Our locomotion lab wants a small tethered six-legged robot that runs and climbs the way a cockroach does. We'll drive it at gaps and steps and film what the body does, and it will get knocked about. Figure on five a year, spares included. Keep it cheap, because parts will break in use. The students should be able to change a broken leg or its drive between runs.

The start box and lane give you 300 mm of length, 170 mm of width and 90 mm of standing height, with the legs at any point of their travel. Stay under 220 g without the tether. It should reach 1.5 m/s on smooth painted board, get over a 130 mm gap at a run and climb a 25 mm step. Runs last a few seconds, indoors, dry, at room temperature. Power comes from our bench supply, which we can turn up to 25 V and which gives 5 A at most. Plan on 38 W when running flat out. The tether hangs from a boom above and behind. The operator only sets the speed and must be able to stop everything at once. Overhead cameras track a printed tag 50 mm square, which has to lie flat over the balance point with nothing above it.

We have a normal university workshop: lathe, mill, router, laser cutter, sheet-metal tools, vacuum former, filament printers and a soldering bench. Outside we use a printing bureau, a circuit board house, a machining firm and the usual catalogue suppliers.

**Design reasoning**

## Loads from a 220 g runner

At the mass limit the robot weighs 2.2 N. For a landing I take 5 N on one foot, over twice the weight; that is an assumption to be tested. The 25 mm step and the 130 mm gap set the legs and the body length, and 1.5 m/s sets the gearing.

## A leg that steps twice a turn

A 54 mm wheel has its axle 27 mm up, so a 25 mm edge pushes almost straight back at it. Jointed legs with two small servos each need twelve, about 108 g at 9 g apiece, and a controller. A spinning leg needs neither.

With a single hook, a leg that happens to point up leaves only its hub below the hip, 7.75 mm in radius, while the belly lies 11.3 mm down. I therefore use two opposed hooks in an S. The taped leg reaches 27 mm, and the hip moves between about 12 and 27 mm above the floor. A level body keeps 0.7 mm of clearance at the lowest point, which the spine's bend on a landing can use up.

The hooks are 4.2 mm thick and 6 mm wide. A 5 N load across a hook's full 21.4 mm diameter gives 5 × 21.4 / 17.6 = 6 MPa, low against PLA's 50 or so. They print flat, so that the beads follow the curve. Friction tape gives grip on painted board.

## Six gearmotors, 50:1

One motor with belts would save weight. But 38 W at 25 V is 1.5 A, or 0.25 A a leg. At 0.125 N m per ampere that is 0.032 N m a leg and 0.19 N m for six, and one small gearmotor gives 0.1. Belts would also have to cross a flexing body. Each leg gets its own N20 gearmotor, wound for 12 V and overdriven for a few seconds.

A turn rolls off at most 2π × 13.5 + 4 × 13.5 = 139 mm. At 460 rpm on 12 V that is about 1 m/s, and 25 V doubles it. A 100:1 box would reach only 1.1 m/s. A 30:1 box would give 0.06 N m at the same current, and one leg lifting 2.2 N at full reach needs 0.059. At 50:1 there is 0.1 N m.

The lasting rating is 0.025 N m. Two legs carrying the finished 195 g at full reach need 0.026 each, so that is for moments only.

The shaft runs in the gearbox's own bushes. With 5 N acting 13 mm ahead of the gearbox, the front bush carries 17 N, about 4 MPa. The shaft's 1.2 mm inner end sees 12 N × 3.4 mm / 0.17 mm³ = 240 MPa. It is the shaft's most stressed section. The shoulder's notch adds to that, and the bending reverses as the shaft turns, so its life isn't shown: the steel's grade and a fatigue sum are needed before release. If it falls short, the shaft needs an outer bearing.

## Hip stations and a springy spine

The hips stand 81 mm apart, which leaves 27 mm between the swept circles. Front and rear hips are 162 mm apart, so the front pair passes a 130 mm gap before the rear pair reaches it. The end motors sit back to back, with 4.4 mm between their terminals. The middle pair stands 12 mm further out on each side, which makes room for the tag's stand.

The spine is 3.1 mm acrylic, 20 mm wide, with a cross arm at each pair. A 1.5 mm aluminium plate would weigh about the same but be some 2.6 times as stiff, and would pass more of each strike to the gears. With 5 N at a rear hip, 68 mm from the middle arm, acrylic bends about 3.5 mm at 5 × 68 / 32 = 11 MPa; a load on one side twists it as well. Laser cutting makes all its holes in one setting. Rows of 2.2 mm holes soften it further. At the rear row's last pair the stress is 5 × 41 / 25 = 8 MPa, about doubled at the holes' edges. Acrylic breaks at some 70 MPa, but cracks from notches well below that under repeated loads, so its life has to be tested.

## Clamping a motor with two screws

Glue would hold a motor, but not let it go between runs. A U clamp of sintered nylon presses each motor onto a routed polystyrene pad. Its soles hang 0.6 mm clear of the chassis, so all of the screws' pull goes through the motor. A landing tips the motor about the pad's inner edge and asks 5 × 33 / 10 = 17 N of two M2 screws, against about 100 N of preload when new; what creep in the plastics leaves of it has to be measured. Dowels locate the clamp, and two ribs between the gearbox plates hold the motor lengthwise. Nylon powder prints need no supports under the roof and ears, and 30 a year pay for no mould.

## A bow that rides up edges

A bare spine would run its front end into a step. A shallow elliptical bow carries the nose 75 mm ahead of the front hips and rises to about 35 degrees there before its steep rim. Its 27 g, acting some 90 mm ahead, draw the centre of mass about a centimetre ahead of the middle hips. The nose still reaches about 140 mm beyond it, more than the gap.

The bow is vacuum-formed from 2 mm polystyrene. A filament print would leave ridges on a surface that has to slide. Windows let the front legs swing, at least 4 mm clear in plan. Three bent PET strips brace the nose and the rear corners of the rim.

## The tag above the wires

Hooks rise 33.5 mm above the deck and the front motor leads loop up to 46 mm. The tag plate's underside lies at 54.5 mm, on two polystyrene walls tenoned into a foot. The foot is bonded to the middle arm, which needs no slots for it.

## Power without a controller

The bench voltage sets the speed, and a hold-to-run button in the plus lead stops all six motors. A timer relay in series with it ends every run after 5 s, even with the button held down. As the bench voltage varies, the relay has its own 12 V adapter, switched by the button's second pole; without power its contact is open. On the robot's board each motor has a driver that limits it to 0.8 A: 4.8 A in all, inside the supply's 5 A, and 0.1 N m against the 0.25 N m at which I expect the gears to strip. Each also has a resettable fuse that holds 0.35 A, above the 0.25 A running current, and trips at 0.75 A.

The board stands on foam, and its driver tongue runs between the stand's walls. The drivers lie on it in two rows, each with its fuse on the motor's side, where it carries the motor's full current. Keyed, latched plugs serve each pair of motors; the supply plug fits no other socket. The tether is tied to the spine's tail, so a tug doesn't reach its plug. No cable crosses a joint.

## Assembly and repair

Nuts and motor go into each clamp, which then drops onto its pad and is screwed from below. The braced bow comes up from underneath on three screws of its own. Then come the taped legs, the stand's foot, the board and its plugs, and last the walls, plate and tag.

A leg comes off with one set screw. A motor comes out with two screws, also under the bow, whose floor is open at the screw heads. Its two wires must be unsoldered, or the pair that shares the plug changed together, which at the front and rear means cutting the tape round the leads. For a change between runs each motor needs a keyed plug in its own two wires, on the motor's side of the tape; that adds a few grams, and the room between the end motors has to be worked out.

## Check against the brief

- **Length, 300 mm:** met, 264 mm with the rear legs pointing back.
- **Width, 170 mm:** met, 152 mm.
- **Height, 90 mm:** met, 79 mm standing level with the hips at their highest, and about 82 mm when the front legs are low and it tips onto its bow.
- **Mass, 220 g:** met, 195 g, plus about a gram for the board's resistors and capacitors, which aren't drawn, and a few each for the motors' own plugs and the skids.
- **Speed, 1.5 m/s:** to be tested; about 2 m/s without load at 25 V.
- **Gap, 130 mm:** to be tested.
- **Step, 25 mm:** to be tested. With the front hips low, the steep rim meets the step's face, and the robot must bounce up first; if it doesn't, the nose has to be raised.
- **Supply, 25 V and 5 A:** met at the drivers' nominal limits, 4.8 A; 4% of scatter would use up the margin, and then the supply's own 5 A limit holds.
- **Running power, 38 W:** to be tested.
- **Tag:** met; flat, topmost, with the balance point under it.
- **Stop at once:** the button cuts all six motors together; with no brakes, how far the robot coasts is to be tested.
- **Leg or drive changed between runs:** met for a leg; missed for a drive, which also needs a soldering iron or a wired spare pair.
- **Knocks:** not shown; drop tests have to replace the assumed 5 N.
- **Cost:** not costed; parts, prints and boards have to be priced for five a year.

Weak spots, all still open:

- Nothing keeps the legs in phase, so the gait drifts. A cockroach runs on alternating tripods; does the lab need that? It would take encoders and a controller.
- The rotor's momentum in a hard strike can exceed what the gears bear, so gearmotors are wear parts. Will the lab take them as such? If not, the hub needs a slipping or sprung coupling.
- Below about 13 V a stalled motor may not trip its fuse, and above that the drivers' 0.8 A is so little over 0.75 A that the fuse may take longer than a run. With 13 / 0.75 = 17 Ω in the winding, up to 0.8² × 17 = 11 W then heats a motor that a student may touch next, until the operator lets go or the timer relay opens. In 5 s that is 55 J, about 12 K once it has spread through a 10 g motor, but some 60 K in the 2.1 g rotor before that. Stalls in several runs add up, so a stall test has to confirm the 5 s or set a shorter time.
- The rear and middle clamp screws have bare heads under the cross arms, which can catch an edge. They need smooth skids around them, 1.7 mm thick like the bow's floor.

Open points:

- The motors' own plugs and the skids around the clamp screws aren't in the model that follows; they hold up its release.
- So does the fatigue sum for the output shaft, which may call for an outer bearing.
- So do the lab's answers on the gait and on wear parts, as phased legs would need another drive, and gears that have to last a coupling in the hub.

design.py (build123d, millimetres) builds the pieces and their assembly, and ends with product, the parts list, where each made piece names the folder of its shop programs. Its other words: bodies: what moves as one, the first standing still; joins: how the copies of a body hold; joints: a tree, each at 0 in the pose drawn; flexible: thin and springy; couples: gears, screws, belts and cables; rolls: how it runs on the floor; cables: drawn only; order: each copy with the way it comes from, and how far; show: about six seconds of the product at work; along: threaded on before the wire is fixed; wobbles: wheels off centre; in_place: wound, tied or threaded where it sits; yearly: how many are made in a year; spec: the ratings, loads, sizes and flows of such a product; drives: what moves each axis; balances: it walks, flies, swims or balances; unit: two parts of one bought reducer or screw. Part 1 of 2:

FILE: design.py
"""Tethered cockroach-inspired hexapod: six S-shaped legs, each on its own gearmotor, on a springy acrylic spine with a bow-shaped shell.
X runs forward from the rear end of the chassis, Y to the robot's left, Z up from the floor."""
from collections import namedtuple
from math import cos, hypot, radians, sin, tan

from build123d import *


LENGTH = 250
LOW = (Align.CENTER, Align.CENTER, Align.MIN)
TOP = (Align.CENTER, Align.CENTER, Align.MAX)

# Gearmotor N20, 50:1; its front plate lies on z = 0 and its shaft points to +z
MOTOR_W, MOTOR_H = 12, 10
GEARBOX_L, CAN_L, CAP_L = 9, 14, 1
PLATE_T, MID_PLATE = 0.75, 5.2
POST_D, POST_AT = 2, (3.7, -3)
FACE_HOLE_D, FACE_HOLES_APART = 1.6, 9
FACE_SCREW_D, FACE_SEAM = 2.6, 0.2  # the sunk screw heads over the posts
BOSS_D, BOSS_H = 3.9, 0.6
SHAFT_D, SHAFT_FLAT, SHAFT_L, FLAT_FROM = 3, 2.5, 9.3, 1
BUSH_PLAY = 0.06
SPINDLE_D = 1.2  # inner end of the output shaft
GEAR_PIN_D, GEAR_PIN_AT = 0.8, (2.6, 1.9)
WHEEL_D, WHEEL_TEETH, WHEEL_T = 4.6, 22, 0.9
WHEEL_STEP, WHEEL_FLOAT = 1.5, 0.2  # from wheel to wheel; from a wheel to a plate
PINION_D, PINION_TEETH, TOOTH_H = 1.7, 8, 0.35
CAN_WALL, MAGNET_T, MAGNET_L = 0.5, 1, 9
ROTOR_D, ROTOR_L, ROTOR_SHAFT_D = 6.6, 8, 1
REAR_BOSS_D, REAR_BOSS_H = 5, 1.2
CAP_NOTCH, CRIMP_W = (1.6, 2.2), 1.4  # two lugs of the can are bent into notches of the end cap
TAB_APART, TAB_W, TAB_T, TAB_L = 7, 1.5, 0.3, 1.8
RATIO, RPM = 50, 460
MOTOR_L = GEARBOX_L + CAN_L + CAP_L

# Leg: two opposed hooks at the outer end of a hub
HUB_D, HUB_INNER_D, HUB_L, HUB_GAP = 15.5, 13, 14.5, 1.5
HOOK_OFFSET, HOOK_R = 13.5, 10.7  # from the hip to a hook's centre; its middle radius
HOOK_T, HOOK_W = 4.2, 6
HOOK_START, HOOK_END = -150, 40  # degrees about the hook's centre, 0 at its outermost point
ROOT_R, BACK_R, HUB_EDGE_R = 4.5, 15, 1  # blends into the hub inside and outside a hook
BORE_PLAY = 0.2  # a printed bore comes out small
SET_D, SET_L, SET_KEY, SET_Z = 3, 5, 1.5, 5.3  # an M3 set screw bears on the shaft's flat
HUB_NUT_AF, HUB_NUT_H, HUB_NUT_SEAT = 5.5, 1.5, 4.2  # its thin nut bears on the hub this far from the axis
TRAP_W, TRAP_T = 5.7, 1.9  # the nut's slot
EYE_D, EYE_DEPTH, VENT_D = 4, 3.5, 1.6
TAPE_T, TAPE_START, TAPE_EDGE_R = 0.7, -112, 1.8
LAP_COUNT, LAP_PITCH, LAP_SLANT, LAP_W, LAP_DEPTH = 4, 32, 18, 0.4, 0.2  # the seams between the tape's turns; pitch and slant in degrees
LEG_REACH = HOOK_OFFSET + HOOK_R + HOOK_T / 2 + TAPE_T
HUB_END = HUB_GAP + HUB_L
SET_SCREW = Location((0, 0, SET_Z), (-90, 0, 0))  # its axis, outward from the shaft's middle

# Hips: station, x, y of the gearbox's front, and the angles of the right and the left leg
REAR_X, HIP_PITCH = 13, 81
MID_X, FRONT_X = REAR_X + HIP_PITCH, REAR_X + 2 * HIP_PITCH
END_Y, MID_Y = 28, 40
STATIONS = [("rear", REAR_X, END_Y, 104, 52), ("middle", MID_X, MID_Y, 150, 14), ("front", FRONT_X, END_Y, 170, 65)]
HIPS = [(f"{name} {hand}", x, side, y, angle) for name, x, y, *angles in STATIONS for hand, side, angle in zip(("right", "left"), (-1, 1), angles)]
HIP_Z = LEG_REACH - HOOK_OFFSET * (1 - max(sin(radians(hip[4])) for hip in HIPS))

# M2 screws and nuts
SCREW_D, SCREW_HOLE_D, HEAD_D, HEAD_H = 2, 2.4, 4, 1.6
SUNK_D, SUNK_KEY = 4.5, 1.3  # countersunk head and its socket
NUT_AF, NUT_H, NUT_COLLAR = 4, 1.6, (3.8, 3.2, 0.6)
BRACKET_SCREW_L, SHELL_SCREW_L = 16, 10

# Motor pad and bracket: the bracket's two screws draw its roof onto gearbox and can, and so clamp the motor and its pad on the chassis
PAD, PAD_T = 20, 1.5
PAD_PLAY, NOTCH_R = 0.3, 1.3
SCREWS_APART, SCREW_BACK = 19, 10  # the screws stand this far behind the gearbox's front
BRACKET_L, BRACKET_WALL, BRACKET_ROOF = 11.5, 2, 2.2
SOLE_GAP = 0.6  # the soles hang in the pad's notches, clear of the chassis, so that all of the screws' pull goes through the motor
EAR_D, EAR_H = 7, 7
NUT_Z, NUT_SLOT_H = 3.3, 2.6  # the lock nut is a push fit in a roofed slot of its own width, whose cheeks give
DOWEL_D, DOWEL_L, DOWELS_APART, DOWEL_AHEAD = 2, 3, 16, 4.4  # they enter the arm outboard of the screws, where it carries no bending
RIB_W, RIB_H = 1.9, 0.6  # keys between the gearbox plates
LEAD_IN = 0.4

# Chassis
CHASSIS_T, SPINE_W, ARM_W = 3.1, 20, 26
ARM_PAST = 8  # an arm ends under its pad, this far beyond its screws
CHASSIS_L = FRONT_X + ARM_W / 2
CORNER_R = 3
ROW_HOLE_D, ROW_PITCH, ROW_COUNT, ROWS_APART = 2.2, 4.2, 8, 9.4
ROW_STARTS = (25, 131)
TIE_X, TIE_SLOT, TIE_SLOTS_APART = 4.5, (3.5, 2.2), 6
DECK = HIP_Z - MOTOR_H / 2 - PAD_T  # top of the chassis
BELLY = DECK - CHASSIS_T

# Marker and its stand
MARKER, MARKER_T, SHEET_T = 50, 0.5, 3
STAND_X, WALL_W, WALL_H, WALLS_APART = MID_X, 26, 53, 21
TENON_W, TENON_L, RELIEF_D = 14, 2.5, 3  # the tenons end in the stand's foot, and the arms below stay whole
SLOT_PLAY, GROOVE_DEPTH = 0.3, 1.5
FOOT_W, FOOT_WAIST, FOOT_PLAY, FOOT_R = 41, 28, 0.6, 1.5  # the foot's vees lie on the corners of the middle pads
WALL_Z = DECK + SHEET_T
PLATE_Z = WALL_Z + WALL_H - GROOVE_DEPTH

# Shell: a flat floor, a dish, a knuckle and a steep rim, stretched along X to an ellipse
SHELL_X, SHELL_REAR = 160, 132  # its widest place and its open end
SHELL_H = 22
SHELL_T = 1.7  # what forming leaves of 2 mm sheet; all screw heads lie within it
FLOOR_R, DISH_R, DISH_ANGLE, KNUCKLE_R, RIM_DRAFT = 37, 56, 40, 4, 12
WINDOW_REAR, WINDOW_FRONT, WINDOW_INNER, WINDOW_R = 144, 225, 25, 4
WINDOW_OUTER = ((WINDOW_REAR, 69), (190, 66), (WINDOW_FRONT, 45))
SHELL_SCREW_XS = ROW_STARTS[1] + 2 * ROW_PITCH, CHASSIS_L - 4.5  # a pair in the rows of holes and one ahead
HEAD_HOLE_D = 4.8  # the heads of the front bracket screws locate the shell
SHELL_Z = BELLY - SHELL_T

# Braces in the shell: a keel strip from the floor to the nose, and a strut to each rear corner of the rim
BRACE_T, BRACE_BEND_R, HEEL_R = 1.5, 10, 3
SEAT_DEPTH, SEAT_PLAY, SEAT_PAST = 0.4, 0.2, 5.5  # each foot is glued in a seat in the floor, which runs on under its bend
KEEL_W, KEEL_FOOT, KEEL_RUN, KEEL_ANGLE = 20, 8, 46, 19
KEEL_X = CHASSIS_L + 1 + KEEL_FOOT  # where it leaves the floor
STRUT_W, STRUT_FOOT, STRUT_RUN, STRUT_ANGLE = 10, 10, 44, 17
STRUT_X, STRUT_Y = 138.5, 22
NOSE_BEAD, RIM_BEAD, BEAD_H = (6, 12), (5, 5.8), 2.6  # half sizes of the glue beads

# front and back: from the middle of the pins to the latch's side and to the other; hole and pegs: in the board
Series = namedtuple("Series", "pitch rows length front back height hole pegs")
LEAD = Series(2.5, 2, 5.9, 3, 3, 9.5, 1.2, [(0, -2.59)])  # Nano-Fit 2 x 2, one for each pair of motors
SUPPLY = Series(3, 1, 9.6, 1.9, 2.5, 9.9, 1, [(-4.5, 1.96), (4.5, 1.96)])  # Micro-Fit 3.0, 1 x 2
PIN, PIN_TAIL, PIN_TIP, PIN_COLLAR = 0.64, 3.2, 1.5, 1.6  # the tip lies this far inside the socket
PEG_D, PEG_L, PEG_HOLE_D = 1.2, 2.5, 1.3
SILO_L, SILO_GAP, SILO_PLAY, SILO_KEY = 7, 0.5, 0.1, 0.6  # the plug's fingers; those of one column lack two corners
PLUG_H, PLUG_RIM = 8, 0.35
CONTACT_W, CONTACT_SUNK, CONTACT_GRIP = 1.3, 1, 0.04  # the springs close this much on a pin
LATCH_W, LATCH_T, LATCH_GAP, LATCH_ROOT = 2.6, 0.8, 0.8, 4
CATCH_DOWN, CATCH_L, CATCH_H = 3.5, 1.6, 0.65

# Power board
BOARD_X, BOARD_L, BOARD_W, BOARD_T, BOARD_R = 67, 27, 18, 1.6, 1
TONGUE_W, TONGUE_END = 16, 44.5  # it carries the motor drivers, between the stand's walls
FOAM_T, FOAM_SLOT = 4, (20, 11.5)  # the foam keeps the tongue clear of the stand's foot
LEAD_PITCH, LEAD_Y, SUPPLY_Y = 7, -2, 4.5
LEAD_PLACES = [Location((k * LEAD_PITCH, LEAD_Y)) for k in (-1, 0, 1)]  # rear, middle, front; all latches face outward
SUPPLY_PLACE = Location((0, SUPPLY_Y), 180)
DRIVER, DRIVER_SPAN = (4.9, 3.9, 1.7), 6  # HSOP-8: its body, and the width across its pins
DRIVER_PIN, DRIVER_PITCH = (0.4, 0.2), 1.27
FUSE, FUSE_NOTCH_R = (3.2, 4.5, 1.1), 0.4
CHIP_X, CHIP_Y, CHIP_STEP = 17, 4, 4.75  # drivers and fuses take turns along the tongue
DRIVER_PLACES = [Location((CHIP_X + 2 * k * CHIP_STEP, side * CHIP_Y)) for k in range(3) for side in (-1, 1)]
FUSE_PLACES = [place * Pos(CHIP_STEP, 0) for place in DRIVER_PLACES]
BOARD_Z = DECK + FOAM_T
BOARD_TOP = Location((BOARD_X, 0, BOARD_Z + BOARD_T))
VOLTS, LIMIT_A, MOTOR_LIMIT_A = 25, 5, 0.8  # the supply at its highest, its limit, and each motor's own

# Harness
WIRE_D, TETHER_D = 1.1, 1.3
WRAP_T = 0.4
BUNDLE_AT, BUNDLE_L, BUNDLE_TILT = (56, 0, 34), 18, 16
BUNDLE = Location(BUNDLE_AT, (0, -BUNDLE_TILT, 0))
BUNDLE_ROWS = ((0, 4.4, 6.6), (BUNDLE_L / 2, 3.3, 3.6), (BUNDLE_L, 3, 2.8))  # from the wide end: half width and half height inside the masking tape
FLAP_W, FLAP_H, FLAP_Z = 5, 11, 18  # the tape's end is pressed onto the back of the rear lead plug
SLEEVE_D, SLEEVE_L = 2.4, 12
SPLICES = [Location((31, 3, 19), (0, 38, 0)), Location((141, -3, 8), (0, 80, 0))]  # in a rear and a front lead, over the top of the chassis
WRAP_X, WRAP_L, WRAP_RISE, WRAP_TOP = 113, 16, (10, 6.5), 7
TIE_W, TIE_T, TIE_HEAD = 2.5, 1, (4.7, 5, 3.6)

PAD_HOLES = [(x, side * (y - SCREW_BACK)) for _, x, side, y, _ in HIPS]
BRACKET_HOLES = [(x + way * SCREWS_APART / 2, y) for x, y in PAD_HOLES for way in (-1, 1)]
DOWEL_HOLES = [(x + way * DOWELS_APART / 2, side * (y - SCREW_BACK + DOWEL_AHEAD)) for _, x, side, y, _ in HIPS for way in (-1, 1)]
HEAD_HOLES = [(x, y) for x, y in BRACKET_HOLES if x > SHELL_REAR]
NOSE_HOLE = (SHELL_SCREW_XS[1], 0)
SHELL_HOLES = [*((SHELL_SCREW_XS[0], side * ROWS_APART / 2) for side in (-1, 1)), NOSE_HOLE]
ROW_HOLES = [(start + k * ROW_PITCH, side * ROWS_APART / 2) for start in ROW_STARTS for k in range(ROW_COUNT) for side in (-1, 1)]


def make_chassis():
    """Lies on z = 0, with the robot's X and Y."""
    with BuildPart() as chassis:
        with BuildSketch() as plan:
            Rectangle(CHASSIS_L, SPINE_W, align=(Align.MIN, Align.CENTER))
            for _, x, y, *_ in STATIONS:
                with Locations((x, 0)):
                    Rectangle(ARM_W, 2 * (y - SCREW_BACK + ARM_PAST))
            fillet(plan.vertices(), CORNER_R)
            with Locations(*ROW_HOLES):
                Circle(ROW_HOLE_D / 2, mode=Mode.SUBTRACT)
            with Locations(*BRACKET_HOLES, *DOWEL_HOLES, NOSE_HOLE):
                Circle(SCREW_HOLE_D / 2, mode=Mode.SUBTRACT)
            with Locations((TIE_X, 0)), GridLocations(0, TIE_SLOTS_APART, 1, 2):
                RectangleRounded(*TIE_SLOT, TIE_T / 2, mode=Mode.SUBTRACT)
        extrude(amount=CHASSIS_T)
    return chassis.part


def make_motor_pad():
    """Seats the flat of the 12 x 10 mm gearmotor."""
    with BuildPart() as pad:
        with BuildSketch():
            Rectangle(PAD, PAD)
            with GridLocations(MOTOR_W - 2 * PAD_PLAY + PAD, 0, 2, 1):
                RectangleRounded(PAD, BRACKET_L + 2 * PAD_PLAY, NOTCH_R, mode=Mode.SUBTRACT)  # notches for the bracket's soles
        extrude(amount=PAD_T)
    return pad.part


def hexagon(across_flats, rotation=0):
    """Its corners lie on X, unless it is turned."""
    with BuildSketch() as outline:
        RegularPolygon(across_flats / 2, 6, major_radius=False, rotation=rotation)
    return outline.sketch


def make_motor_bracket():
    """A U clamp, 12 x 10 inside as the N20 asks; its walls spring a little to take the motor. z = 0 is the top of the chassis, and the shaft points to +y."""
    roof = PAD_T + MOTOR_H
    rib_y, rib_z = SCREW_BACK - (MID_PLATE + GEARBOX_L) / 2, PAD_T + LEAD_IN
    corner = hexagon(NUT_AF).bounding_box().max.X
    with BuildPart() as bracket:
        with BuildSketch(Plane.XZ) as saddle:
            with Locations((0, SOLE_GAP)):
                Rectangle(MOTOR_W + 2 * BRACKET_WALL, roof + BRACKET_ROOF - SOLE_GAP, align=(Align.CENTER, Align.MIN))
                Rectangle(SCREWS_APART, PAD_T, align=(Align.CENTER, Align.MIN))  # soles
            fillet(saddle.vertices().group_by(Axis.Y)[-1], BRACKET_WALL)
        extrude(amount=BRACKET_L / 2, both=True)
        with BuildSketch(Plane.XY.offset(SOLE_GAP)):
            SlotCenterToCenter(SCREWS_APART, EAR_D)
        extrude(amount=EAR_H - SOLE_GAP)
        with BuildSketch(Plane.XZ):
            Rectangle(MOTOR_W, roof, align=(Align.CENTER, Align.MIN))
            with Locations((0, SOLE_GAP)):
                Trapezoid(MOTOR_W + 2 * LEAD_IN, LEAD_IN, 45, align=(Align.CENTER, Align.MIN))
        extrude(amount=BRACKET_L, both=True, mode=Mode.SUBTRACT)
        with BuildSketch():
            with GridLocations(MOTOR_W, BRACKET_L, 2, 2):
                RegularPolygon(2 * PAD_PLAY, 4)  # clears the round corners of the pad's notches
        extrude(amount=roof, mode=Mode.SUBTRACT)
        with BuildSketch(Plane.XZ.offset(-rib_y)):
            Polygon((MOTOR_W / 2, rib_z), (MOTOR_W / 2, roof), (MOTOR_W / 2 - RIB_H, roof), (MOTOR_W / 2 - RIB_H, rib_z + RIB_H), align=None)
            mirror(about=Plane.YZ)
        extrude(amount=RIB_W / 2, both=True)
        with BuildSketch(Plane.XY.offset(NUT_Z)):  # nut slots, flared at the mouth and closed by the nut's own vee
            half = [(-corner / 2, NUT_AF / 2), (corner / 2, NUT_AF / 2), (EAR_D / 2, NUT_AF / 2 + 1.5 * LEAD_IN)]
            with PolarLocations(SCREWS_APART / 2, 2):
                Polygon((-corner, 0), *[(x, -y) for x, y in half], *reversed(half), align=None)
        extrude(amount=NUT_SLOT_H, mode=Mode.SUBTRACT)
        with GridLocations(SCREWS_APART, 0, 2, 1):
            Cylinder(SCREW_HOLE_D / 2, EAR_H, align=LOW, mode=Mode.SUBTRACT)
        with Locations((0, DOWEL_AHEAD, SOLE_GAP)), GridLocations(DOWELS_APART, 0, 2, 1):
            Cylinder(DOWEL_D / 2, DOWEL_L, align=TOP)
        chamfer(bracket.edges().group_by(Axis.Z)[0], LEAD_IN)
    return bracket.part


def hook_outline(start, thickness):
    """A hook in side view, from the angle start to its round tip."""
    with BuildSketch() as hook:
        with BuildLine(mode=Mode.PRIVATE):
            path = CenterArc((HOOK_OFFSET, 0), HOOK_R, start, HOOK_END - start)
        SlotArc(path, thickness)
    return hook.sketch


def make_right_leg():
    """In the gearmotor's coordinates. The D bore takes the N20's 3 mm shaft and stops on its end."""
    bore = SHAFT_D + BORE_PLAY
    with BuildPart() as leg:
        with BuildSketch(Plane.XY.offset(HUB_END)) as side:
            Circle(HUB_D / 2)
            with PolarLocations(0, 2):
                add(hook_outline(HOOK_START, HOOK_T))
            for edge_r, blend_r in ((HOOK_R - HOOK_T / 2, ROOT_R), (HOOK_R + HOOK_T / 2, BACK_R)):
                on_hub = [v for v in side.vertices() if abs(hypot(v.X, v.Y) - HUB_D / 2) < 0.01 and v.X * v.Y < 0]
                fillet([v for v in on_hub if abs(hypot(abs(v.X) - HOOK_OFFSET, v.Y) - edge_r) < 0.01], blend_r)
        extrude(amount=-HOOK_W)
        with Locations((0, 0, HUB_GAP)):
            Cone(HUB_INNER_D / 2, HUB_D / 2, HUB_L - HOOK_W, align=LOW)
        fillet(leg.faces().sort_by(Axis.Z)[0].edges(), HUB_EDGE_R)
        with BuildSketch():
            Circle(bore / 2)
            split(bisect_by=Plane.XZ.offset(bore / 2 - SHAFT_FLAT - BORE_PLAY))
        extrude(amount=SHAFT_L, mode=Mode.SUBTRACT)
        with BuildSketch(Plane.XZ):  # lead-in, vent and the eye in the outer face
            eye = HUB_END - EYE_DEPTH
            Polygon((0, HUB_GAP), (bore / 2 + LEAD_IN, HUB_GAP), (VENT_D / 2, HUB_GAP + LEAD_IN + (bore - VENT_D) / 2), (VENT_D / 2, eye - (EYE_D - VENT_D) / 2),
                    (EYE_D / 2, eye), (EYE_D / 2, HUB_END), (0, HUB_END), align=None)
        revolve(axis=Axis.Z, mode=Mode.SUBTRACT)
        with BuildSketch(Plane.XZ.offset(-HUB_NUT_SEAT)):  # the nut's slot, open toward the gearbox
            Rectangle(TRAP_W, SET_Z, align=(Align.CENTER, Align.MIN))
            add(Pos(0, SET_Z) * hexagon(TRAP_W, 30))
            with Locations((0, HUB_GAP)):
                Trapezoid(TRAP_W + 2 * LEAD_IN, LEAD_IN, 45, align=(Align.CENTER, Align.MIN))
        extrude(amount=TRAP_T, mode=Mode.SUBTRACT)
        with Locations(SET_SCREW):
            Cylinder((SET_D + BORE_PLAY) / 2, HUB_D / 2, align=LOW, mode=Mode.SUBTRACT)
    return leg.part


def make_left_leg():
    with BuildPart() as leg:
        add(mirror(make_right_leg(), Plane.YZ, mode=Mode.PRIVATE))
    return leg.part


def taped_hook(inset):
    """A hook with its tape, inset from the tape's outside."""
    with BuildPart() as hook:
        extrude(hook_outline(HOOK_START, HOOK_T + 2 * (TAPE_T - inset)), amount=HOOK_W / 2 + TAPE_T - inset, both=True)
        fillet(hook.edges().group_by(Axis.Z)[0] + hook.edges().group_by(Axis.Z)[-1], TAPE_EDGE_R - inset)
    return hook.part


def make_tread():
    """Friction tape wound on one hook; z = 0 is the hook's middle plane."""
    with BuildPart() as tread:
        add(taped_hook(0))
        with Locations((HOOK_OFFSET, 0)), PolarLocations(HOOK_R, LAP_COUNT, TAPE_START + LAP_PITCH, LAP_COUNT * LAP_PITCH):
            Box(2 * HOOK_T, LAP_W, 2 * HOOK_W, rotation=(LAP_SLANT, 0, 0), mode=Mode.SUBTRACT)
        add(taped_hook(LAP_DEPTH))
        extrude(hook_outline(HOOK_START, HOOK_T), amount=HOOK_W / 2, both=True, mode=Mode.SUBTRACT)
        with BuildSketch():  # the root stays bare
            Polygon((HOOK_OFFSET, 0), *[Vector(HOOK_OFFSET, 0) + Vector(LEG_REACH, 0).rotate(Axis.Z, a) for a in (-180, TAPE_START)], align=None)
        extrude(amount=HOOK_W, both=True, mode=Mode.SUBTRACT)
    return tread.part


def shell_section(inset, height):
    """Half of the shell's cross-section, inset from its outside."""
    with BuildSketch(Plane.XZ) as section:
        with BuildLine():
            floor = Line((0, inset), (FLOOR_R, inset))
            dish = JernArc(floor @ 1, floor % 1, DISH_R - inset, DISH_ANGLE)
            knuckle = JernArc(dish @ 1, dish % 1, KNUCKLE_R - inset, 90 - RIM_DRAFT - DISH_ANGLE)
            foot = knuckle @ 1
            Polyline(foot, (foot.X + (height - foot.Y) * tan(radians(RIM_DRAFT)), height), (0, height), floor @ 0)
        make_face()
    return section.sketch


SHELL_HALF_W = shell_section(0, SHELL_H).bounding_box().max.X
SHELL_STRETCH = (LENGTH - SHELL_X) / SHELL_HALF_W


def bow(inset, height):
    """The whole elliptical body, of which the shell is the front part; its floor's underside lies on z = 0."""
    with BuildPart() as body:
        revolve(shell_section(inset, height), axis=Axis.Z)
    return body.part.rotate(Axis.Z, 180).transform_geometry(Matrix([[SHELL_STRETCH, 0, 0, SHELL_X], [0, 1, 0, 0], [0, 0, 1, 0]]))


def shell_windows():
    with BuildSketch() as windows:
        with BuildLine():
            ThreePointArc(*WINDOW_OUTER)
            Polyline(WINDOW_OUTER[0], (WINDOW_REAR, WINDOW_INNER), (WINDOW_FRONT, WINDOW_INNER), WINDOW_OUTER[-1])
        make_face()
        fillet(windows.vertices(), WINDOW_R)
        mirror(about=Plane.XZ)
    return windows.sketch


KEEL = Location((KEEL_X, 0, SHELL_T - SEAT_DEPTH))  # in the shell's coordinates
STRUTS = [Location((STRUT_X, side * STRUT_Y, SHELL_T - SEAT_DEPTH), (0, 0, 90 * side)) for side in (-1, 1)]


def brace_seats():
    """The floors of the three seats."""
    seats = []
    for place, foot, width in ((KEEL, KEEL_FOOT, KEEL_W), *((strut, STRUT_FOOT, STRUT_W) for strut in STRUTS)):
        with BuildSketch(Plane(place * Pos(SEAT_PAST, 0))) as seat:
            RectangleRounded(SEAT_PAST + foot + SEAT_PLAY, width + 2 * SEAT_PLAY, HEEL_R + SEAT_PLAY, align=(Align.MAX, Align.CENTER))
        seats.append(seat.sketch.face())
    return seats


def make_shell():
    """Its floor's underside lies on z = 0, with the robot's X and Y."""
    with BuildPart() as shell:
        add(bow(0, SHELL_H))
        add(bow(SHELL_T, SHELL_H + 1), mode=Mode.SUBTRACT)
        split(bisect_by=Plane.YZ.offset(SHELL_REAR))
        extrude(shell_windows(), amount=SHELL_H + 1, both=True, mode=Mode.SUBTRACT)
        extrude(brace_seats(), amount=SHELL_T, mode=Mode.SUBTRACT)
        with Locations(*HEAD_HOLES):
            Cylinder(HEAD_HOLE_D / 2, 4 * SHELL_T, mode=Mode.SUBTRACT)
        with Locations(Plane.XY.reverse()), Locations(*[(x, -y) for x, y in SHELL_HOLES]):
            CounterSinkHole(SCREW_HOLE_D / 2, SUNK_D / 2, 2 * SHELL_T, counter_sink_angle=90)
    return shell.part


def brace(width, foot_length, run, angle):
    """A bent strip with a round heel: its foot lies on z = 0, and the bend begins at x = 0."""
    with BuildPart() as strip:
        with BuildSketch(Plane.XZ):
            with BuildLine():
                foot = Line((-foot_length, BRACE_T / 2), (0, BRACE_T / 2))
                bend = JernArc(foot @ 1, foot % 1, BRACE_BEND_R + BRACE_T / 2, angle)
                PolarLine(bend @ 1, run, angle)
            trace(line_width=BRACE_T)
        extrude(amount=width / 2, both=True, dir=(0, 1, 0))
        fillet(strip.edges().filter_by(Axis.Z).group_by(Axis.X)[0], HEEL_R)
    return strip.part


def make_keel_strip():
    return brace(KEEL_W, KEEL_FOOT, KEEL_RUN, KEEL_ANGLE)


def make_rim_strut():
    return brace(STRUT_W, STRUT_FOOT, STRUT_RUN, STRUT_ANGLE)


def glue_bead(strip, place, size):
    """Hot-melt glue between a brace's tip and the shell's rim, in the shell's coordinates."""
    tip = strip.bounding_box().max
    with BuildPart() as bead:
        with BuildSketch(Plane(place * Pos(tip.X - 1, 0, tip.Z - BRACE_T))):
            Ellipse(*size)
        extrude(amount=BEAD_H, both=True)
        fillet(bead.edges().filter_by(GeomType.ELLIPSE), BEAD_H / 2)
        add(bow(SHELL_T, SHELL_H), mode=Mode.INTERSECT)
        add(place * strip, mode=Mode.SUBTRACT)
    return bead.part


def make_nose_bead():
    return glue_bead(make_keel_strip(), KEEL, NOSE_BEAD)


def make_right_rim_bead():
    return glue_bead(make_rim_strut(), STRUTS[0], RIM_BEAD)


def make_left_rim_bead():
    return glue_bead(make_rim_strut(), STRUTS[1], RIM_BEAD)


def make_stand_foot():
    """Glued flat on the middle cross arm, between the two motors."""
    pad_edge = MID_Y - SCREW_BACK - PAD / 2
    vee_floor = PAD + 2 * (FOOT_PLAY - pad_edge) + FOOT_WAIST
    with BuildPart() as foot:
        with BuildSketch() as plan:
            Rectangle(ARM_W, FOOT_W)
            with PolarLocations(FOOT_W / 2, 2, start_angle=90):
                Trapezoid(vee_floor + FOOT_W - FOOT_WAIST, (FOOT_W - FOOT_WAIST) / 2, 45, rotation=90, align=(Align.CENTER, Align.MIN), mode=Mode.SUBTRACT)
            fillet(plan.vertices().filter_by(lambda v: abs(v.X) < PAD / 2), FOOT_R)
            with GridLocations(0, WALLS_APART, 1, 2):
                SlotCenterToCenter(TENON_W - 2 * SLOT_PLAY, SHEET_T + SLOT_PLAY, mode=Mode.SUBTRACT)
        extrude(amount=SHEET_T)
    return foot.part


def make_stand_wall():
    """Lies flat on z = 0; Y is upright in the robot, with the shoulders on y = 0."""
    with BuildPart() as wall:
        with BuildSketch():
            Rectangle(WALL_W, WALL_H, align=(Align.CENTER, Align.MIN))
            Rectangle(TENON_W, TENON_L, align=(Align.CENTER, Align.MAX))
            with GridLocations(TENON_W + RELIEF_D, 0, 2, 1):
                Circle(RELIEF_D / 2, mode=Mode.SUBTRACT)
        extrude(amount=SHEET_T)
    return wall.part


def make_marker_plate():
    with BuildPart() as plate:
        Box(MARKER, MARKER, SHEET_T, align=LOW)
        with BuildSketch():
            with GridLocations(0, WALLS_APART, 1, 2):
                SlotCenterToCenter(WALL_W - 2 * SLOT_PLAY, SHEET_T + SLOT_PLAY)
        extrude(amount=GROOVE_DEPTH, mode=Mode.SUBTRACT)
    return plate.part


def make_marker():
    """The card that carries the printed tag for the cameras."""
    with BuildPart() as marker:
        Box(MARKER, MARKER, MARKER_T, align=LOW)
    return marker.part


def poles(series):
    """The pins' places, in the order of their numbers: the row on the latch's side comes first."""
    return [Pos((column - 0.5) * series.pitch, (row - (series.rows - 1) / 2) * series.pitch) for row in range(series.rows) for column in (0, 1)]


def make_power_board():
    with BuildPart() as board:
        with BuildSketch() as plan:
            Rectangle(BOARD_L, BOARD_W)
            Rectangle(TONGUE_END, TONGUE_W, align=(Align.MIN, Align.CENTER))
            fillet(plan.vertices(), BOARD_R / 2)
            for series, places in ((LEAD, LEAD_PLACES), (SUPPLY, [SUPPLY_PLACE])):
                with Locations(*places), Locations(*poles(series)):
                    Circle(series.hole / 2, mode=Mode.SUBTRACT)
                with Locations(*places), Locations(*series.pegs):
                    Circle(PEG_HOLE_D / 2, mode=Mode.SUBTRACT)
        extrude(amount=BOARD_T)
    return board.part


def make_board_pad():
    with BuildPart() as pad:
        with BuildSketch():
            RectangleRounded(BOARD_L, BOARD_W, BOARD_R)
            RectangleRounded(*FOAM_SLOT, BOARD_R, mode=Mode.SUBTRACT)  # room for the solder joints
        extrude(amount=FOAM_T)
    return pad.part


def make_motor_driver():
    with BuildPart() as driver:
        Box(*DRIVER, align=LOW)
        with GridLocations(DRIVER_PITCH, 0, 4, 1):
            Box(DRIVER_PIN[0], DRIVER_SPAN, DRIVER_PIN[1], align=LOW)
    return driver.part


def make_motor_fuse():
    with BuildPart() as ptc:
        Box(*FUSE, align=LOW)
        with GridLocations(0, FUSE[1], 1, 2):
            Cylinder(FUSE_NOTCH_R, FUSE[2], align=LOW, mode=Mode.SUBTRACT)
    return ptc.part


def silos(series, play):
    """The plug's fingers in plan; the cut corners of one column let it in one way only."""
    half = (series.pitch - SILO_GAP + play) / 2
    with BuildSketch() as plan:
        with Locations(*poles(series)[0::2]):
            Polygon((half, half), (-half, half), (-half, SILO_KEY - half), (SILO_KEY - half, -half), (half - SILO_KEY, -half), (half, SILO_KEY - half), align=None)
        with Locations(*poles(series)[1::2]):
            Rectangle(2 * half, 2 * half)
    return plan.sketch


def socket(series):
    """Stands on the board at z = 0, with its catch toward -y."""
    catch_z = series.height - CATCH_DOWN
    with BuildPart() as housing:
        with Locations((0, series.back)):
            Box(series.length, series.front + series.back, series.height, align=(Align.CENTER, Align.MAX, Align.MIN))
        with BuildSketch(Plane.YZ):
            Polygon((-series.front, catch_z), (-series.front, catch_z + CATCH_L), (-series.front - CATCH_H, catch_z), align=None)
        extrude(amount=LATCH_W / 2, both=True)
        with Locations(*series.pegs):
            Cylinder(PEG_D / 2, PEG_L, align=TOP)
        extrude(Pos(0, 0, series.height) * silos(series, SILO_PLAY), amount=-SILO_L - SILO_PLAY, mode=Mode.SUBTRACT)
        with Locations(*poles(series)):
            Box(PIN, PIN, series.height, align=LOW, mode=Mode.SUBTRACT)
            Box(PIN_COLLAR, PIN_COLLAR, PIN, align=LOW, mode=Mode.SUBTRACT)
    return housing.part


def socket_contact(series):
    with BuildPart() as pin:
        with Locations((0, 0, -PIN_TAIL)):
            Box(PIN, PIN, PIN_TAIL + series.height - PIN_TIP, align=LOW)
        Box(PIN_COLLAR, PIN_COLLAR, PIN, align=LOW)
    return pin.part


def plug(series):
    """Its shoulder lies on the socket's top at z = 0, with the latch toward -y; a thumb on the latch's top frees it."""
    arm, hook = -series.front - LATCH_GAP, -CATCH_DOWN - SILO_PLAY / 2
    with BuildPart() as housing:
        Box(2 * (series.pitch + PLUG_RIM), series.rows * series.pitch + 2 * PLUG_RIM, PLUG_H, align=LOW)
        extrude(silos(series, 0), amount=-SILO_L)
        chamfer(housing.edges().group_by(Axis.Z)[0], LEAD_IN / 2)
        with BuildSketch(Plane.YZ):
            Polygon((arm - LATCH_T, hook - CATCH_L), (arm, hook - CATCH_L), (arm + CATCH_H, hook), (arm, hook), (arm, LATCH_ROOT), (0, LATCH_ROOT),
                    (0, LATCH_ROOT + LATCH_T), (arm, LATCH_ROOT + LATCH_T), (arm, PLUG_H), (arm - LATCH_T, PLUG_H), align=None)
        extrude(amount=LATCH_W / 2, both=True)
        with Locations(*poles(series)), Locations((0, 0, PLUG_H)):
            Box(CONTACT_W, CONTACT_W, PLUG_H + SILO_L - CONTACT_SUNK, align=TOP, mode=Mode.SUBTRACT)
            Box(PIN + LEAD_IN, PIN + LEAD_IN, PLUG_H + SILO_L, align=TOP, mode=Mode.SUBTRACT)
    return housing.part


def make_lead_socket():
    return socket(LEAD)


def make_supply_socket():
    return socket(SUPPLY)


def make_lead_socket_contact():
    return socket_contact(LEAD)


def make_supply_socket_contact():
    return socket_contact(SUPPLY)


def make_lead_plug():
    return plug(LEAD)


def make_supply_plug():
    return plug(SUPPLY)


def make_plug_contact():
    """A female crimp contact, in the plug's coordinates."""
    with BuildPart() as contact:
        with Locations((0, 0, CONTACT_SUNK - SILO_L)):
            Box(CONTACT_W, CONTACT_W, SILO_L + PLUG_H - 2 * CONTACT_SUNK, align=LOW)
            Box(PIN - CONTACT_GRIP, PIN, SILO_L, align=LOW, mode=Mode.SUBTRACT)
    return contact.part


def make_bundle_tape():
    """A flared wrap round the rear leads and the tether; z = 0 is the top of the chassis."""
    with BuildPart() as tape:
        with Locations((BOARD_X - LEAD_PITCH - LEAD.pitch - PLUG_RIM, LEAD_Y / 2, FLAP_Z)):
            Box(WRAP_T, FLAP_W, FLAP_H, align=(Align.MAX, Align.CENTER, Align.MIN))
        for grow, mode in ((WRAP_T, Mode.ADD), (0, Mode.SUBTRACT)):
            for back, wide, high in BUNDLE_ROWS:
                with BuildSketch(Plane(BUNDLE * Plane.YZ.offset(-back).location)):
                    Ellipse(wide + grow, high + grow)
            loft(mode=mode)
    return tape.part


def make_splice_sleeve():
    """Heat-shrink sleeve over a soldered splice; the wire runs along Z."""
    with BuildPart() as sleeve:
        Cylinder(SLEEVE_D / 2, SLEEVE_L)
        chamfer(sleeve.edges().filter_by(GeomType.CIRCLE), LEAD_IN)
        Cylinder(WIRE_D / 2, SLEEVE_L, mode=Mode.SUBTRACT)
    return sleeve.part


def make_spine_tape():
    """Wound round the spine and the front leads; z = 0 is the top of the chassis."""
    with BuildPart() as tape:
        for grow, mode in ((WRAP_T, Mode.ADD), (0, Mode.SUBTRACT)):
            for x, rise in zip((0, WRAP_L), WRAP_RISE):
                with BuildSketch(Plane.YZ.offset(x)) as turn:
                    half = [(SPINE_W / 2, -CHASSIS_T), (SPINE_W / 2, 0), (WRAP_TOP / 2, rise)]
                    Polygon(*half, *[(-y, z) for y, z in reversed(half)], align=None)
                    fillet(turn.vertices().group_by(Axis.Y)[-1], WRAP_TOP / 2)
                    if grow:
                        offset(amount=grow)
            loft(mode=mode)
    return tape.part


def make_cable_tie():
    """Drawn tight round the tether and the web between two slots; z = 0 is the top of the chassis."""
    inside = (TIE_SLOTS_APART - TIE_SLOT[1], CHASSIS_T + TETHER_D)
    with BuildPart() as tie:
        with BuildSketch(Plane.YZ):
            with Locations((0, (TETHER_D - CHASSIS_T) / 2)):
                RectangleRounded(inside[0] + 2 * TIE_T, inside[1] + 2 * TIE_T, TIE_T)
                Rectangle(*inside, mode=Mode.SUBTRACT)
        extrude(amount=TIE_W / 2, both=True)
        with Locations((0, 0, TETHER_D)):
            Box(*TIE_HEAD, align=LOW)
        fillet(tie.faces().sort_by(Axis.Z)[-1].edges(), TIE_T / 2)
        with Locations((0, 0, TETHER_D + TIE_T)):
            Box(TIE_W + TIE_T / 2, 2 * TIE_T, TIE_HEAD[2], align=LOW, mode=Mode.SUBTRACT)  # the ratchet's slot
            Box(TIE_W, TIE_T, TIE_HEAD[2] - TIE_T, align=LOW)  # the tail, cut flush
    return tie.part


def gear(diameter, teeth):
    """A toothed outline of that tip diameter."""
    flank = ((0, -TOOTH_H), (0.25, 0), (0.45, 0), (0.7, -TOOTH_H))
    with BuildSketch() as outline:
        Polygon(*[Vector(diameter / 2 + dr, 0).rotate(Axis.Z, (k + part) * 360 / teeth) for k in range(teeth) for part, dr in flank], align=None)
    return outline.sketch


def can_outline(inset):
    with BuildSketch() as outline:
        Circle(MOTOR_W / 2 - inset)
        Rectangle(MOTOR_W, MOTOR_H - 2 * inset, mode=Mode.INTERSECT)
    return outline.sketch


def both_sides(x, y):
    return (x, y), (-x, -y)


def make_gearbox_frame():
    with BuildPart() as frame:
        for depth in (0, MID_PLATE, GEARBOX_L - PLATE_T):
            with BuildSketch(Plane.XY.offset(-depth)):
                RectangleRounded(MOTOR_W, MOTOR_H, PLATE_T)
            extrude(amount=-PLATE_T)
        with Locations(*both_sides(*POST_AT)):
            Cylinder(POST_D / 2, GEARBOX_L, align=TOP)
        Cylinder(BOSS_D / 2, BOSS_H, align=LOW)
        Cylinder((SHAFT_D + BUSH_PLAY) / 2, 4 * PLATE_T, mode=Mode.SUBTRACT)  # front bush
        Cylinder((SPINDLE_D + BUSH_PLAY) / 2, GEARBOX_L, align=TOP, mode=Mode.SUBTRACT)  # inner bush
        with Locations((0, 0, -GEARBOX_L)):
            Cylinder(PINION_D, PLATE_T, align=LOW, mode=Mode.SUBTRACT)  # the motor's pinion comes through here
        with Locations((*GEAR_PIN_AT, -MID_PLATE)):
            Cylinder(PINION_D / 2 + BUSH_PLAY, PLATE_T, align=TOP, mode=Mode.SUBTRACT)
        with GridLocations(FACE_HOLES_APART, 0, 2, 1):
            Cylinder(FACE_HOLE_D / 2, PLATE_T, align=TOP, mode=Mode.SUBTRACT)
        with BuildSketch():
            with Locations(*both_sides(*POST_AT)):
                Circle(FACE_SCREW_D / 2 + FACE_SEAM)
                Circle(FACE_SCREW_D / 2, mode=Mode.SUBTRACT)
                with PolarLocations(0, 2, angular_range=180):
                    Rectangle(POST_D - 2 * FACE_SEAM, 2 * FACE_SEAM)
        extrude(amount=-FACE_SEAM, mode=Mode.SUBTRACT)
    return frame.part


def make_gear_train():
    """Three compound gears between the motor's pinion and the output gear: two on pins, one idling on the output shaft."""
    first, third = both_sides(*GEAR_PIN_AT)
    level = [-PLATE_T - WHEEL_FLOAT - k * WHEEL_STEP for k in range(3)] + [PLATE_T + WHEEL_T + WHEEL_FLOAT - GEARBOX_L]  # top of each wheel, from the output gear back
    with BuildPart() as train:
        for at, wheel, pinion in ((first, level[3], level[2]), ((0, 0), level[2], level[1]), (third, level[1], level[0])):
            extrude(Location((*at, wheel)) * gear(WHEEL_D, WHEEL_TEETH), amount=-WHEEL_T)
            extrude(Location((*at, wheel)) * gear(PINION_D + (SPINDLE_D / 2 if at == (0, 0) else 0), PINION_TEETH), amount=pinion - wheel)
        for at, depth in ((first, GEARBOX_L - PLATE_T), (third, MID_PLATE)):
            with Locations((*at, -PLATE_T)):
                Cylinder(GEAR_PIN_D / 2, depth - PLATE_T, align=TOP)
        Cylinder((SPINDLE_D + BUSH_PLAY) / 2, GEARBOX_L, align=TOP, mode=Mode.SUBTRACT)
    return train.part


def make_output_shaft():
    with BuildPart() as shaft:
        with Locations((0, 0, -PLATE_T - BUSH_PLAY)):
            Cylinder(SHAFT_D / 2, SHAFT_L + PLATE_T + BUSH_PLAY, align=LOW)
        chamfer(shaft.edges().sort_by(Axis.Z)[-1], LEAD_IN / 2)
        with Locations((0, SHAFT_FLAT - SHAFT_D / 2, FLAT_FROM)):
            Box(SHAFT_D, SHAFT_D, SHAFT_L, align=(Align.CENTER, Align.MIN, Align.MIN), mode=Mode.SUBTRACT)
        extrude(Location((0, 0, -PLATE_T - BUSH_PLAY)) * gear(WHEEL_D, WHEEL_TEETH), amount=-1.5 * WHEEL_T)
        Cylinder(SPINDLE_D / 2, MID_PLATE + PLATE_T, align=TOP)
    return shaft.part


def make_motor_can():
    """The drawn can with its two magnets."""
    with BuildPart() as can:
        extrude(Location((0, 0, -GEARBOX_L)) * can_outline(0), amount=-CAN_L)
        extrude(Location((0, 0, -GEARBOX_L - 2 * CAN_WALL)) * can_outline(CAN_WALL), amount=-CAN_L, mode=Mode.SUBTRACT)
        with BuildSketch(Plane.XY.offset(-GEARBOX_L - 2 * CAN_WALL)):
            add(can_outline(CAN_WALL))
            Circle(MOTOR_H / 2 - CAN_WALL - MAGNET_T, mode=Mode.SUBTRACT)
            Rectangle(2 * MAGNET_T, MOTOR_H, mode=Mode.SUBTRACT)
        extrude(amount=-MAGNET_L)
        with Locations((0, 0, -GEARBOX_L - CAN_L)), PolarLocations(MOTOR_W / 2 - CAN_WALL / 2, 2):
            Box(2 * CAN_WALL, CRIMP_W, CAN_WALL, align=(Align.MAX, Align.CENTER, Align.MAX))
        Cylinder((ROTOR_SHAFT_D + BUSH_PLAY) / 2, MOTOR_L, align=TOP, mode=Mode.SUBTRACT)
    return can.part


def make_motor_rotor():
    with BuildPart() as rotor:
        with Locations((0, 0, -GEARBOX_L + PLATE_T)):
            Cylinder(ROTOR_SHAFT_D / 2, CAN_L + CAP_L + 2 * PLATE_T, align=TOP)
        extrude(Location((0, 0, -GEARBOX_L + BUSH_PLAY)) * gear(PINION_D, PINION_TEETH), amount=PLATE_T + 2 * WHEEL_T)
        with BuildSketch(Plane.XY.offset(-GEARBOX_L - 3 * CAN_WALL)):
            Circle(ROTOR_D / 2)
            with PolarLocations(ROTOR_D / 2, 3):
                Rectangle(ROTOR_D / 3, MAGNET_T, mode=Mode.SUBTRACT)  # winding slots
        extrude(amount=-ROTOR_L)
        with Locations((0, 0, -GEARBOX_L - CAN_L + BUSH_PLAY)):
            Cylinder(ROTOR_SHAFT_D, CAN_L - ROTOR_L, align=LOW)  # commutator
    return rotor.part


def make_motor_end_cap():
    with BuildPart() as cap:
        extrude(Location((0, 0, -MOTOR_L)) * can_outline(0), amount=CAP_L)
        with Locations((0, 0, -MOTOR_L)):
            Cylinder(REAR_BOSS_D / 2, REAR_BOSS_H, align=TOP)
            with PolarLocations(MOTOR_W / 2, 2):
                Box(*CAP_NOTCH, CAP_L, align=(Align.MAX, Align.CENTER, Align.MIN), mode=Mode.SUBTRACT)
        Cylinder((ROTOR_SHAFT_D + BUSH_PLAY) / 2, MOTOR_L + CAP_L, align=TOP, mode=Mode.SUBTRACT)
    return cap.part


def make_motor_terminal():
    with BuildPart() as terminal:
        Box(TAB_T, TAB_W, TAB_L, align=TOP)
        with Locations((0, 0, -TAB_L + TAB_W / 2)):
            Cylinder(TAB_W / 4, TAB_T, rotation=(0, 90, 0), mode=Mode.SUBTRACT)  # solder eye
    return terminal.part


def make_bracket_screw():
    """ISO 7045 pan head screw with a cross recess."""
    with BuildPart() as screw:
        Cylinder(HEAD_D / 2, HEAD_H, align=LOW)
        fillet(screw.edges().sort_by(Axis.Z)[-1], HEAD_H / 2)
        Cylinder(SCREW_D / 2, BRACKET_SCREW_L, align=TOP)
        chamfer(screw.edges().sort_by(Axis.Z)[0], SCREW_D / 8)
        with Locations((0, 0, HEAD_H)), PolarLocations(0, 2, angular_range=180):
            Box(SCREW_D, SCREW_D / 4, HEAD_H * 2 / 3, align=TOP, mode=Mode.SUBTRACT)
    return screw.part


def make_shell_screw():
    """ISO 10642 countersunk screw; the top of its head lies on z = 0."""
    with BuildPart() as screw:
        Cylinder(SCREW_D / 2, SHELL_SCREW_L, align=TOP)
        chamfer(screw.edges().sort_by(Axis.Z)[0], SCREW_D / 8)
        Cone(SCREW_D / 2, SUNK_D / 2, (SUNK_D - SCREW_D) / 2, align=TOP)
        extrude(hexagon(SUNK_KEY), amount=-SCREW_D / 2, mode=Mode.SUBTRACT)
    return screw.part


def make_set_screw():
    """ISO 4026 set screw; its top lies on z = 0."""
    with BuildPart() as screw:
        Cylinder(SET_D / 2, SET_L, align=TOP)
        chamfer(screw.edges().sort_by(Axis.Z)[0], LEAD_IN)
        extrude(hexagon(SET_KEY), amount=-SET_D * 2 / 3, mode=Mode.SUBTRACT)
    return screw.part


def make_hub_nut():
    """ISO 4035 thin nut."""
    with BuildPart() as nut:
        extrude(hexagon(HUB_NUT_AF), amount=HUB_NUT_H)
        Cylinder(SET_D / 2, HUB_NUT_H, align=LOW, mode=Mode.SUBTRACT)
    return nut.part


def make_nut():
    """ISO 10511 nut with a nylon insert."""
    with BuildPart() as nut:
        extrude(hexagon(NUT_AF), amount=NUT_H)
        with Locations((0, 0, NUT_H)):
            Cone(NUT_COLLAR[0] / 2, NUT_COLLAR[1] / 2, NUT_COLLAR[2], align=LOW)
        Cylinder(SCREW_D / 2, NUT_H + NUT_COLLAR[2], align=LOW, mode=Mode.SUBTRACT)
    return nut.part

MOTORS = [Location((x, side * y, HIP_Z), (-90 * side, 0, 0)) for _, x, side, y, _ in HIPS]
SHAFTS = [motor * Rot(0, 0, 180 - side * angle) for motor, (_, _, side, _, angle) in zip(MOTORS, HIPS)]
SET_SCREWS = [shaft * SET_SCREW for shaft in SHAFTS]
TREADS = [shaft * Pos(0, 0, HUB_END - HOOK_W / 2) * Rot(0, 90 + 90 * hip[2], turn) for shaft, hip in zip(SHAFTS, HIPS) for turn in (0, 180)]
LEAD_SOCKETS, SUPPLY_SOCKET = [BOARD_TOP * place for place in LEAD_PLACES], BOARD_TOP * SUPPLY_PLACE
LEAD_PLUGS, SUPPLY_PLUG = [place * Pos(0, 0, LEAD.height) for place in LEAD_SOCKETS], SUPPLY_SOCKET * Pos(0, 0, SUPPLY.height)

if __name__ == "__main__":
    pad, bracket, tread, wall, nut = make_motor_pad(), make_motor_bracket(), make_tread(), make_stand_wall(), make_nut()
    lead_socket, lead_pin, supply_pin, lead_plug = make_lead_socket(), make_lead_socket_contact(), make_supply_socket_contact(), make_lead_plug()
    lead_contact, supply_contact, sleeve, terminal = make_plug_contact(), make_plug_contact(), make_splice_sleeve(), make_motor_terminal()
    right_leg, left_leg, strut = make_right_leg(), make_left_leg(), make_rim_strut()
    frame, train, shaft, can, rotor, cap = make_gearbox_frame(), make_gear_train(), make_output_shaft(), make_motor_can(), make_motor_rotor(), make_motor_end_cap()
    bracket_screw, shell_screw, set_screw, hub_nut = make_bracket_screw(), make_shell_screw(), make_set_screw(), make_hub_nut()
    motor_driver, motor_fuse = make_motor_driver(), make_motor_fuse()
    assembly = Compound(children=[
        Location((0, 0, BELLY)) * make_chassis(),  # Chassis-1
        *[Location((x, y, DECK)) * pad for x, y in PAD_HOLES],  # Motor pad
        *[place * frame for place in MOTORS],  # Gearbox frame
        *[place * train for place in MOTORS],  # Gear train
        *[place * shaft for place in SHAFTS],  # Output shaft
        *[place * can for place in MOTORS],  # Motor can
        *[place * rotor for place in MOTORS],  # Motor rotor
        *[place * cap for place in MOTORS],  # Motor end cap
        *[place * Pos(way * TAB_APART / 2, 0, -MOTOR_L) * terminal for place in MOTORS for way in (-1, 1)],  # Motor terminal
        *[Location((x, y, DECK), (0, 0, 0 if y > 0 else 180)) * bracket for x, y in PAD_HOLES],  # Motor bracket
        *[Location((x, y, BELLY), (180, 0, 0)) * bracket_screw for x, y in BRACKET_HOLES],  # Bracket screw
        *[Location((x, y, DECK + NUT_Z)) * nut for x, y in BRACKET_HOLES],  # Nut
        *[place * right_leg for place in SHAFTS[0::2]],  # Right leg
        *[place * left_leg for place in SHAFTS[1::2]],  # Left leg
        *[place * tread for place in TREADS],  # Tread
        *[place * Location((0, 0, HUB_NUT_SEAT - HUB_NUT_H), (0, 0, 30)) * hub_nut for place in SET_SCREWS],  # Hub nut
        *[place * Pos(0, 0, SHAFT_FLAT - SHAFT_D / 2 + SET_L) * set_screw for place in SET_SCREWS],  # Set screw
        Location((0, 0, SHELL_Z)) * make_shell(),  # Shell-1
        *[Location((x, y, SHELL_Z), (180, 0, 0)) * shell_screw for x, y in SHELL_HOLES],  # Shell screw
        *[Location((x, y, DECK), (0, 0, 30)) * nut for x, y in SHELL_HOLES],  # Nut
        Location((0, 0, SHELL_Z)) * KEEL * make_keel_strip(),  # Keel strip-1
        *[Location((0, 0, SHELL_Z)) * place * strut for place in STRUTS],  # Rim strut
        Location((0, 0, SHELL_Z)) * make_nose_bead(),  # Nose bead-1
        Location((0, 0, SHELL_Z)) * make_right_rim_bead(),  # Right rim bead-1
        Location((0, 0, SHELL_Z)) * make_left_rim_bead(),  # Left rim bead-1
        Location((STAND_X, 0, DECK)) * make_stand_foot(),  # Stand foot-1
        *[Location((STAND_X, (side * WALLS_APART + SHEET_T) / 2, WALL_Z), (90, 0, 0)) * wall for side in (-1, 1)],  # Stand wall
        Location((STAND_X, 0, PLATE_Z)) * make_marker_plate(),  # Marker plate-1
        Location((STAND_X, 0, PLATE_Z + SHEET_T)) * make_marker(),  # Marker-1
        Location((BOARD_X, 0, DECK)) * make_board_pad(),  # Board pad-1
        Location((BOARD_X, 0, BOARD_Z)) * make_power_board(),  # Power board-1
        *[BOARD_TOP * place * motor_driver for place in DRIVER_PLACES],  # Motor driver
        *[BOARD_TOP * place * motor_fuse for place in FUSE_PLACES],  # Motor fuse
        *[place * lead_socket for place in LEAD_SOCKETS],  # Lead socket
        *[place * pole * lead_pin for place in LEAD_SOCKETS for pole in poles(LEAD)],  # Lead socket contact
        *[place * lead_plug for place in LEAD_PLUGS],  # Lead plug
        *[place * pole * lead_contact for place in LEAD_PLUGS for pole in poles(LEAD)],  # Lead plug contact
        SUPPLY_SOCKET * make_supply_socket(),  # Supply socket-1
        *[SUPPLY_SOCKET * pole * supply_pin for pole in poles(SUPPLY)],  # Supply socket contact
        SUPPLY_PLUG * make_supply_plug(),  # Supply plug-1
        *[SUPPLY_PLUG * pole * supply_contact for pole in poles(SUPPLY)],  # Supply plug contact
        *[Pos(0, 0, DECK) * place * sleeve for place in SPLICES],  # Splice sleeve
        Location((0, 0, DECK)) * make_bundle_tape(),  # Bundle tape-1
        Location((WRAP_X, 0, DECK)) * make_spine_tape(),  # Spine tape-1
        Location((TIE_X, 0, DECK)) * make_cable_tie(),  # Cable tie-1
    ])


def copies(name, first, last):
    return [f"{name}-{k}" for k in range(first, last + 1)]


def connector(half, kind, k, contacts):
    """The copies of a socket or a plug: its housing, then its contacts."""
    return [f"{kind} {half}-{k}", *copies(f"{kind} {half} contact", (k - 1) * contacts + 1, k * contacts)]


def cable(finish, *points, d=WIRE_D):
    """A cable on the body through points (x, y, height over the chassis); it leaves its plug straight up."""
    way = [Vector(x, y, DECK + z) for x, y, z in points]
    headings = [Vector(0, 0, 1), *[((b - a).normalized() + (c - b).normalized()).normalized() for a, b, c in zip(way, way[1:], way[2:])], (way[-1] - way[-2]).normalized()]
    return {"d": d, "finish": finish, "through": [["body", list(p), list(h)] for p, h in zip(way, headings)]}


def crimp(place):
    """Where a wire leaves the contact at that place."""
    return tuple((Pos(0, 0, PLUG_H - CONTACT_SUNK - DECK) * place).position)


def lead_crimp(hip, pole):
    """A right motor has its plug's rear column and a left one the front column; minus lies on the latch's side."""
    return crimp(LEAD_PLUGS[hip // 2] * poles(LEAD)[hip % 2 + 1 + pole])


def terminal_top(hip, way, above=0):
    """way: 1 for the motor's forward terminal, -1 for its rearward one."""
    _, x, side, y, _ = HIPS[hip]
    return x + way * TAB_APART / 2, side * (y - MOTOR_L - TAB_L + WIRE_D / 2), HIP_Z - DECK + TAB_W / 2 + above


def along_bundle(angle):
    """On the sticky inside of the masking tape, from its wide end; the angle runs from the robot's left over the top."""
    return [tuple((BUNDLE * Pos(-back, (wide - WIRE_D / 2) * cos(radians(angle)), (high - WIRE_D / 2) * sin(radians(angle)))).position) for back, wide, high in BUNDLE_ROWS]


def through_sleeve(k, way):
    return [tuple((SPLICES[k] * Pos(0, 0, way * along * SLEEVE_L / 2)).position) for along in (-1, 0, 1)]


def tether_core(pole):
    y, lying = pole * TETHER_D / 2, TETHER_D / 2
    start = crimp(SUPPLY_PLUG * poles(SUPPLY)[pole < 0])
    taped = [tuple((BUNDLE * Pos(-back, y, TETHER_D)).position) for back, _, _ in BUNDLE_ROWS]
    return (start, *[(x, SUPPLY_Y + 1 + y, z) for x, z in TETHER_LOOP], *taped, (31, y, 24), (27, y, 8), (21, y, TETHER_D), (REAR_X, y, lying), (TIE_X, y, lying),
            *[(x, y, z) for x, z in TETHER_WAY])


def rear_lead(hip, pole, angle, loop):
    return lead_crimp(hip, pole), *along_bundle(angle), *loop, terminal_top(hip, -pole * HIPS[hip][2])


def middle_lead(hip, pole):
    side, (x, y, _) = HIPS[hip][2], lead_crimp(hip, pole)
    way = -pole * side
    return lead_crimp(hip, pole), (x + 2, y + side * 3, 33 + 2 * way), (79 + way, side * 14.5, 27 + 3 * way), terminal_top(hip, way, 7), terminal_top(hip, way)


def front_lead(hip, pole, y, crest, arch):
    return (lead_crimp(hip, pole), (81, 1.5 * y, crest), (crest + 54, 1.5 * y, 24), (WRAP_X, y, 8), (WRAP_X + WRAP_L, y, 4), *arch,
            terminal_top(hip, -pole * HIPS[hip][2]))


TETHER_LOOP = [(65, 34), (61, 45), (55, 49), (54, 44)]  # spare length stands up over the masking tape
TETHER_WAY = [(-3, 1), (-13, 5), (-21, 18), (-23, 60), (-22, 126), (-21, 215)]  # up and away to the bench
GEARMOTOR = f"micro metal gear motor N20, {RATIO}:1 spur gearbox, 12 V, {RPM} rpm"
LEAD_HEADER = "Nano-Fit header 2x2, vertical, keyed, 2.5 mm pitch"
LEAD_RECEPTACLE = "Nano-Fit latching receptacle 2x2 with crimp contacts, 2.5 mm pitch, 3 A on 0.14 mm2"
SUPPLY_HEADER = "Micro-Fit 3.0 header 1x2, vertical, keyed"
SUPPLY_RECEPTACLE = "Micro-Fit 3.0 latching receptacle 1x2 with crimp contacts, 6 A on 0.35 mm2"
CONNECTORS = [("Supply", 1, len(poles(SUPPLY))), *[("Lead", k + 1, len(poles(LEAD))) for k in range(len(LEAD_PLACES))]]  # kind, number, contacts
LEGS = [f"{'Right' if side < 0 else 'Left'} leg-{k // 2 + 1}" for k, (_, _, side, _, _) in enumerate(HIPS)]
MOTOR_PARTS = ("Gearbox frame", "Gear train", "Output shaft", "Motor can", "Motor rotor", "Motor end cap")
BEADS = ("Nose bead", "Right rim bead", "Left rim bead")
BRACES = ["Keel strip-1", *copies("Rim strut", 1, 2)]
CHIPS = [*copies("Motor driver", 1, len(DRIVER_PLACES)), *copies("Motor fuse", 1, len(FUSE_PLACES))]
NUMBERED = list(enumerate((hip[0] for hip in HIPS), 1))
UP, DOWN = [0, 0, 1], [0, 0, -1]

product = {
    "name": "Cockroach-inspired hexapod running robot",
    "yearly": 5,
    "pieces": {
        # The sheet's brown paper stays on, but is peeled where the board pad and the stand's foot are bonded
        "Chassis": {"folder": "chassis", "material": "acrylic", "finish": "#96795c plastic"},
        "Motor pad": {"folder": "motor_pad", "material": "HIPS", "finish": "white plastic"},
        "Motor bracket": {"folder": "motor_bracket", "material": "PA12", "finish": "black plastic"},
        "Right leg": {"folder": "right_leg", "material": "PLA", "finish": "#2b2f8c plastic"},
        "Left leg": {"folder": "left_leg", "material": "PLA", "finish": "#2b2f8c plastic"},
        "Shell": {"folder": "shell", "material": "HIPS", "finish": "#eeeeea plastic"},
        "Keel strip": {"folder": "keel_strip", "material": "PET", "finish": "#e2e2de plastic"},
        "Rim strut": {"folder": "rim_strut", "material": "PET", "finish": "#f2f2ee plastic"},
        "Stand foot": {"folder": "stand_foot", "material": "HIPS", "finish": "white plastic"},
        "Stand wall": {"folder": "stand_wall", "material": "HIPS", "finish": "white plastic"},
        "Marker plate": {"folder": "marker_plate", "material": "HIPS", "finish": "white plastic"},
        "Marker": {"folder": "marker", "material": "card", "finish": "#f6f6f2 plastic"},
        "Board pad": {"folder": "board_pad", "material": "foam", "finish": "#e6e0d0 plastic"},
        "Power board": {"folder": "power_board", "material": "FR4", "finish": "#e4e4e0 plastic"},
        "Gearbox frame": {"bought": GEARMOTOR, "material": "brass", "finish": "brass", "grams": 2.3},
        "Gear train": {"bought": GEARMOTOR, "material": "steel", "finish": "steel", "grams": 0.4},
        "Output shaft": {"bought": GEARMOTOR, "material": "steel", "finish": "steel", "grams": 0.7},
        "Motor can": {"bought": GEARMOTOR, "material": "steel", "finish": "zinc steel", "grams": 4.2},
        "Motor rotor": {"bought": GEARMOTOR, "material": "steel", "finish": "copper", "grams": 2.1},
        "Motor end cap": {"bought": GEARMOTOR, "material": "PA6", "finish": "black plastic", "grams": 0.29},
        "Motor terminal": {"bought": GEARMOTOR, "material": "brass", "finish": "brass", "grams": 0.006},
        "Bracket screw": {"bought": f"ISO7045 M2x{BRACKET_SCREW_L}"},
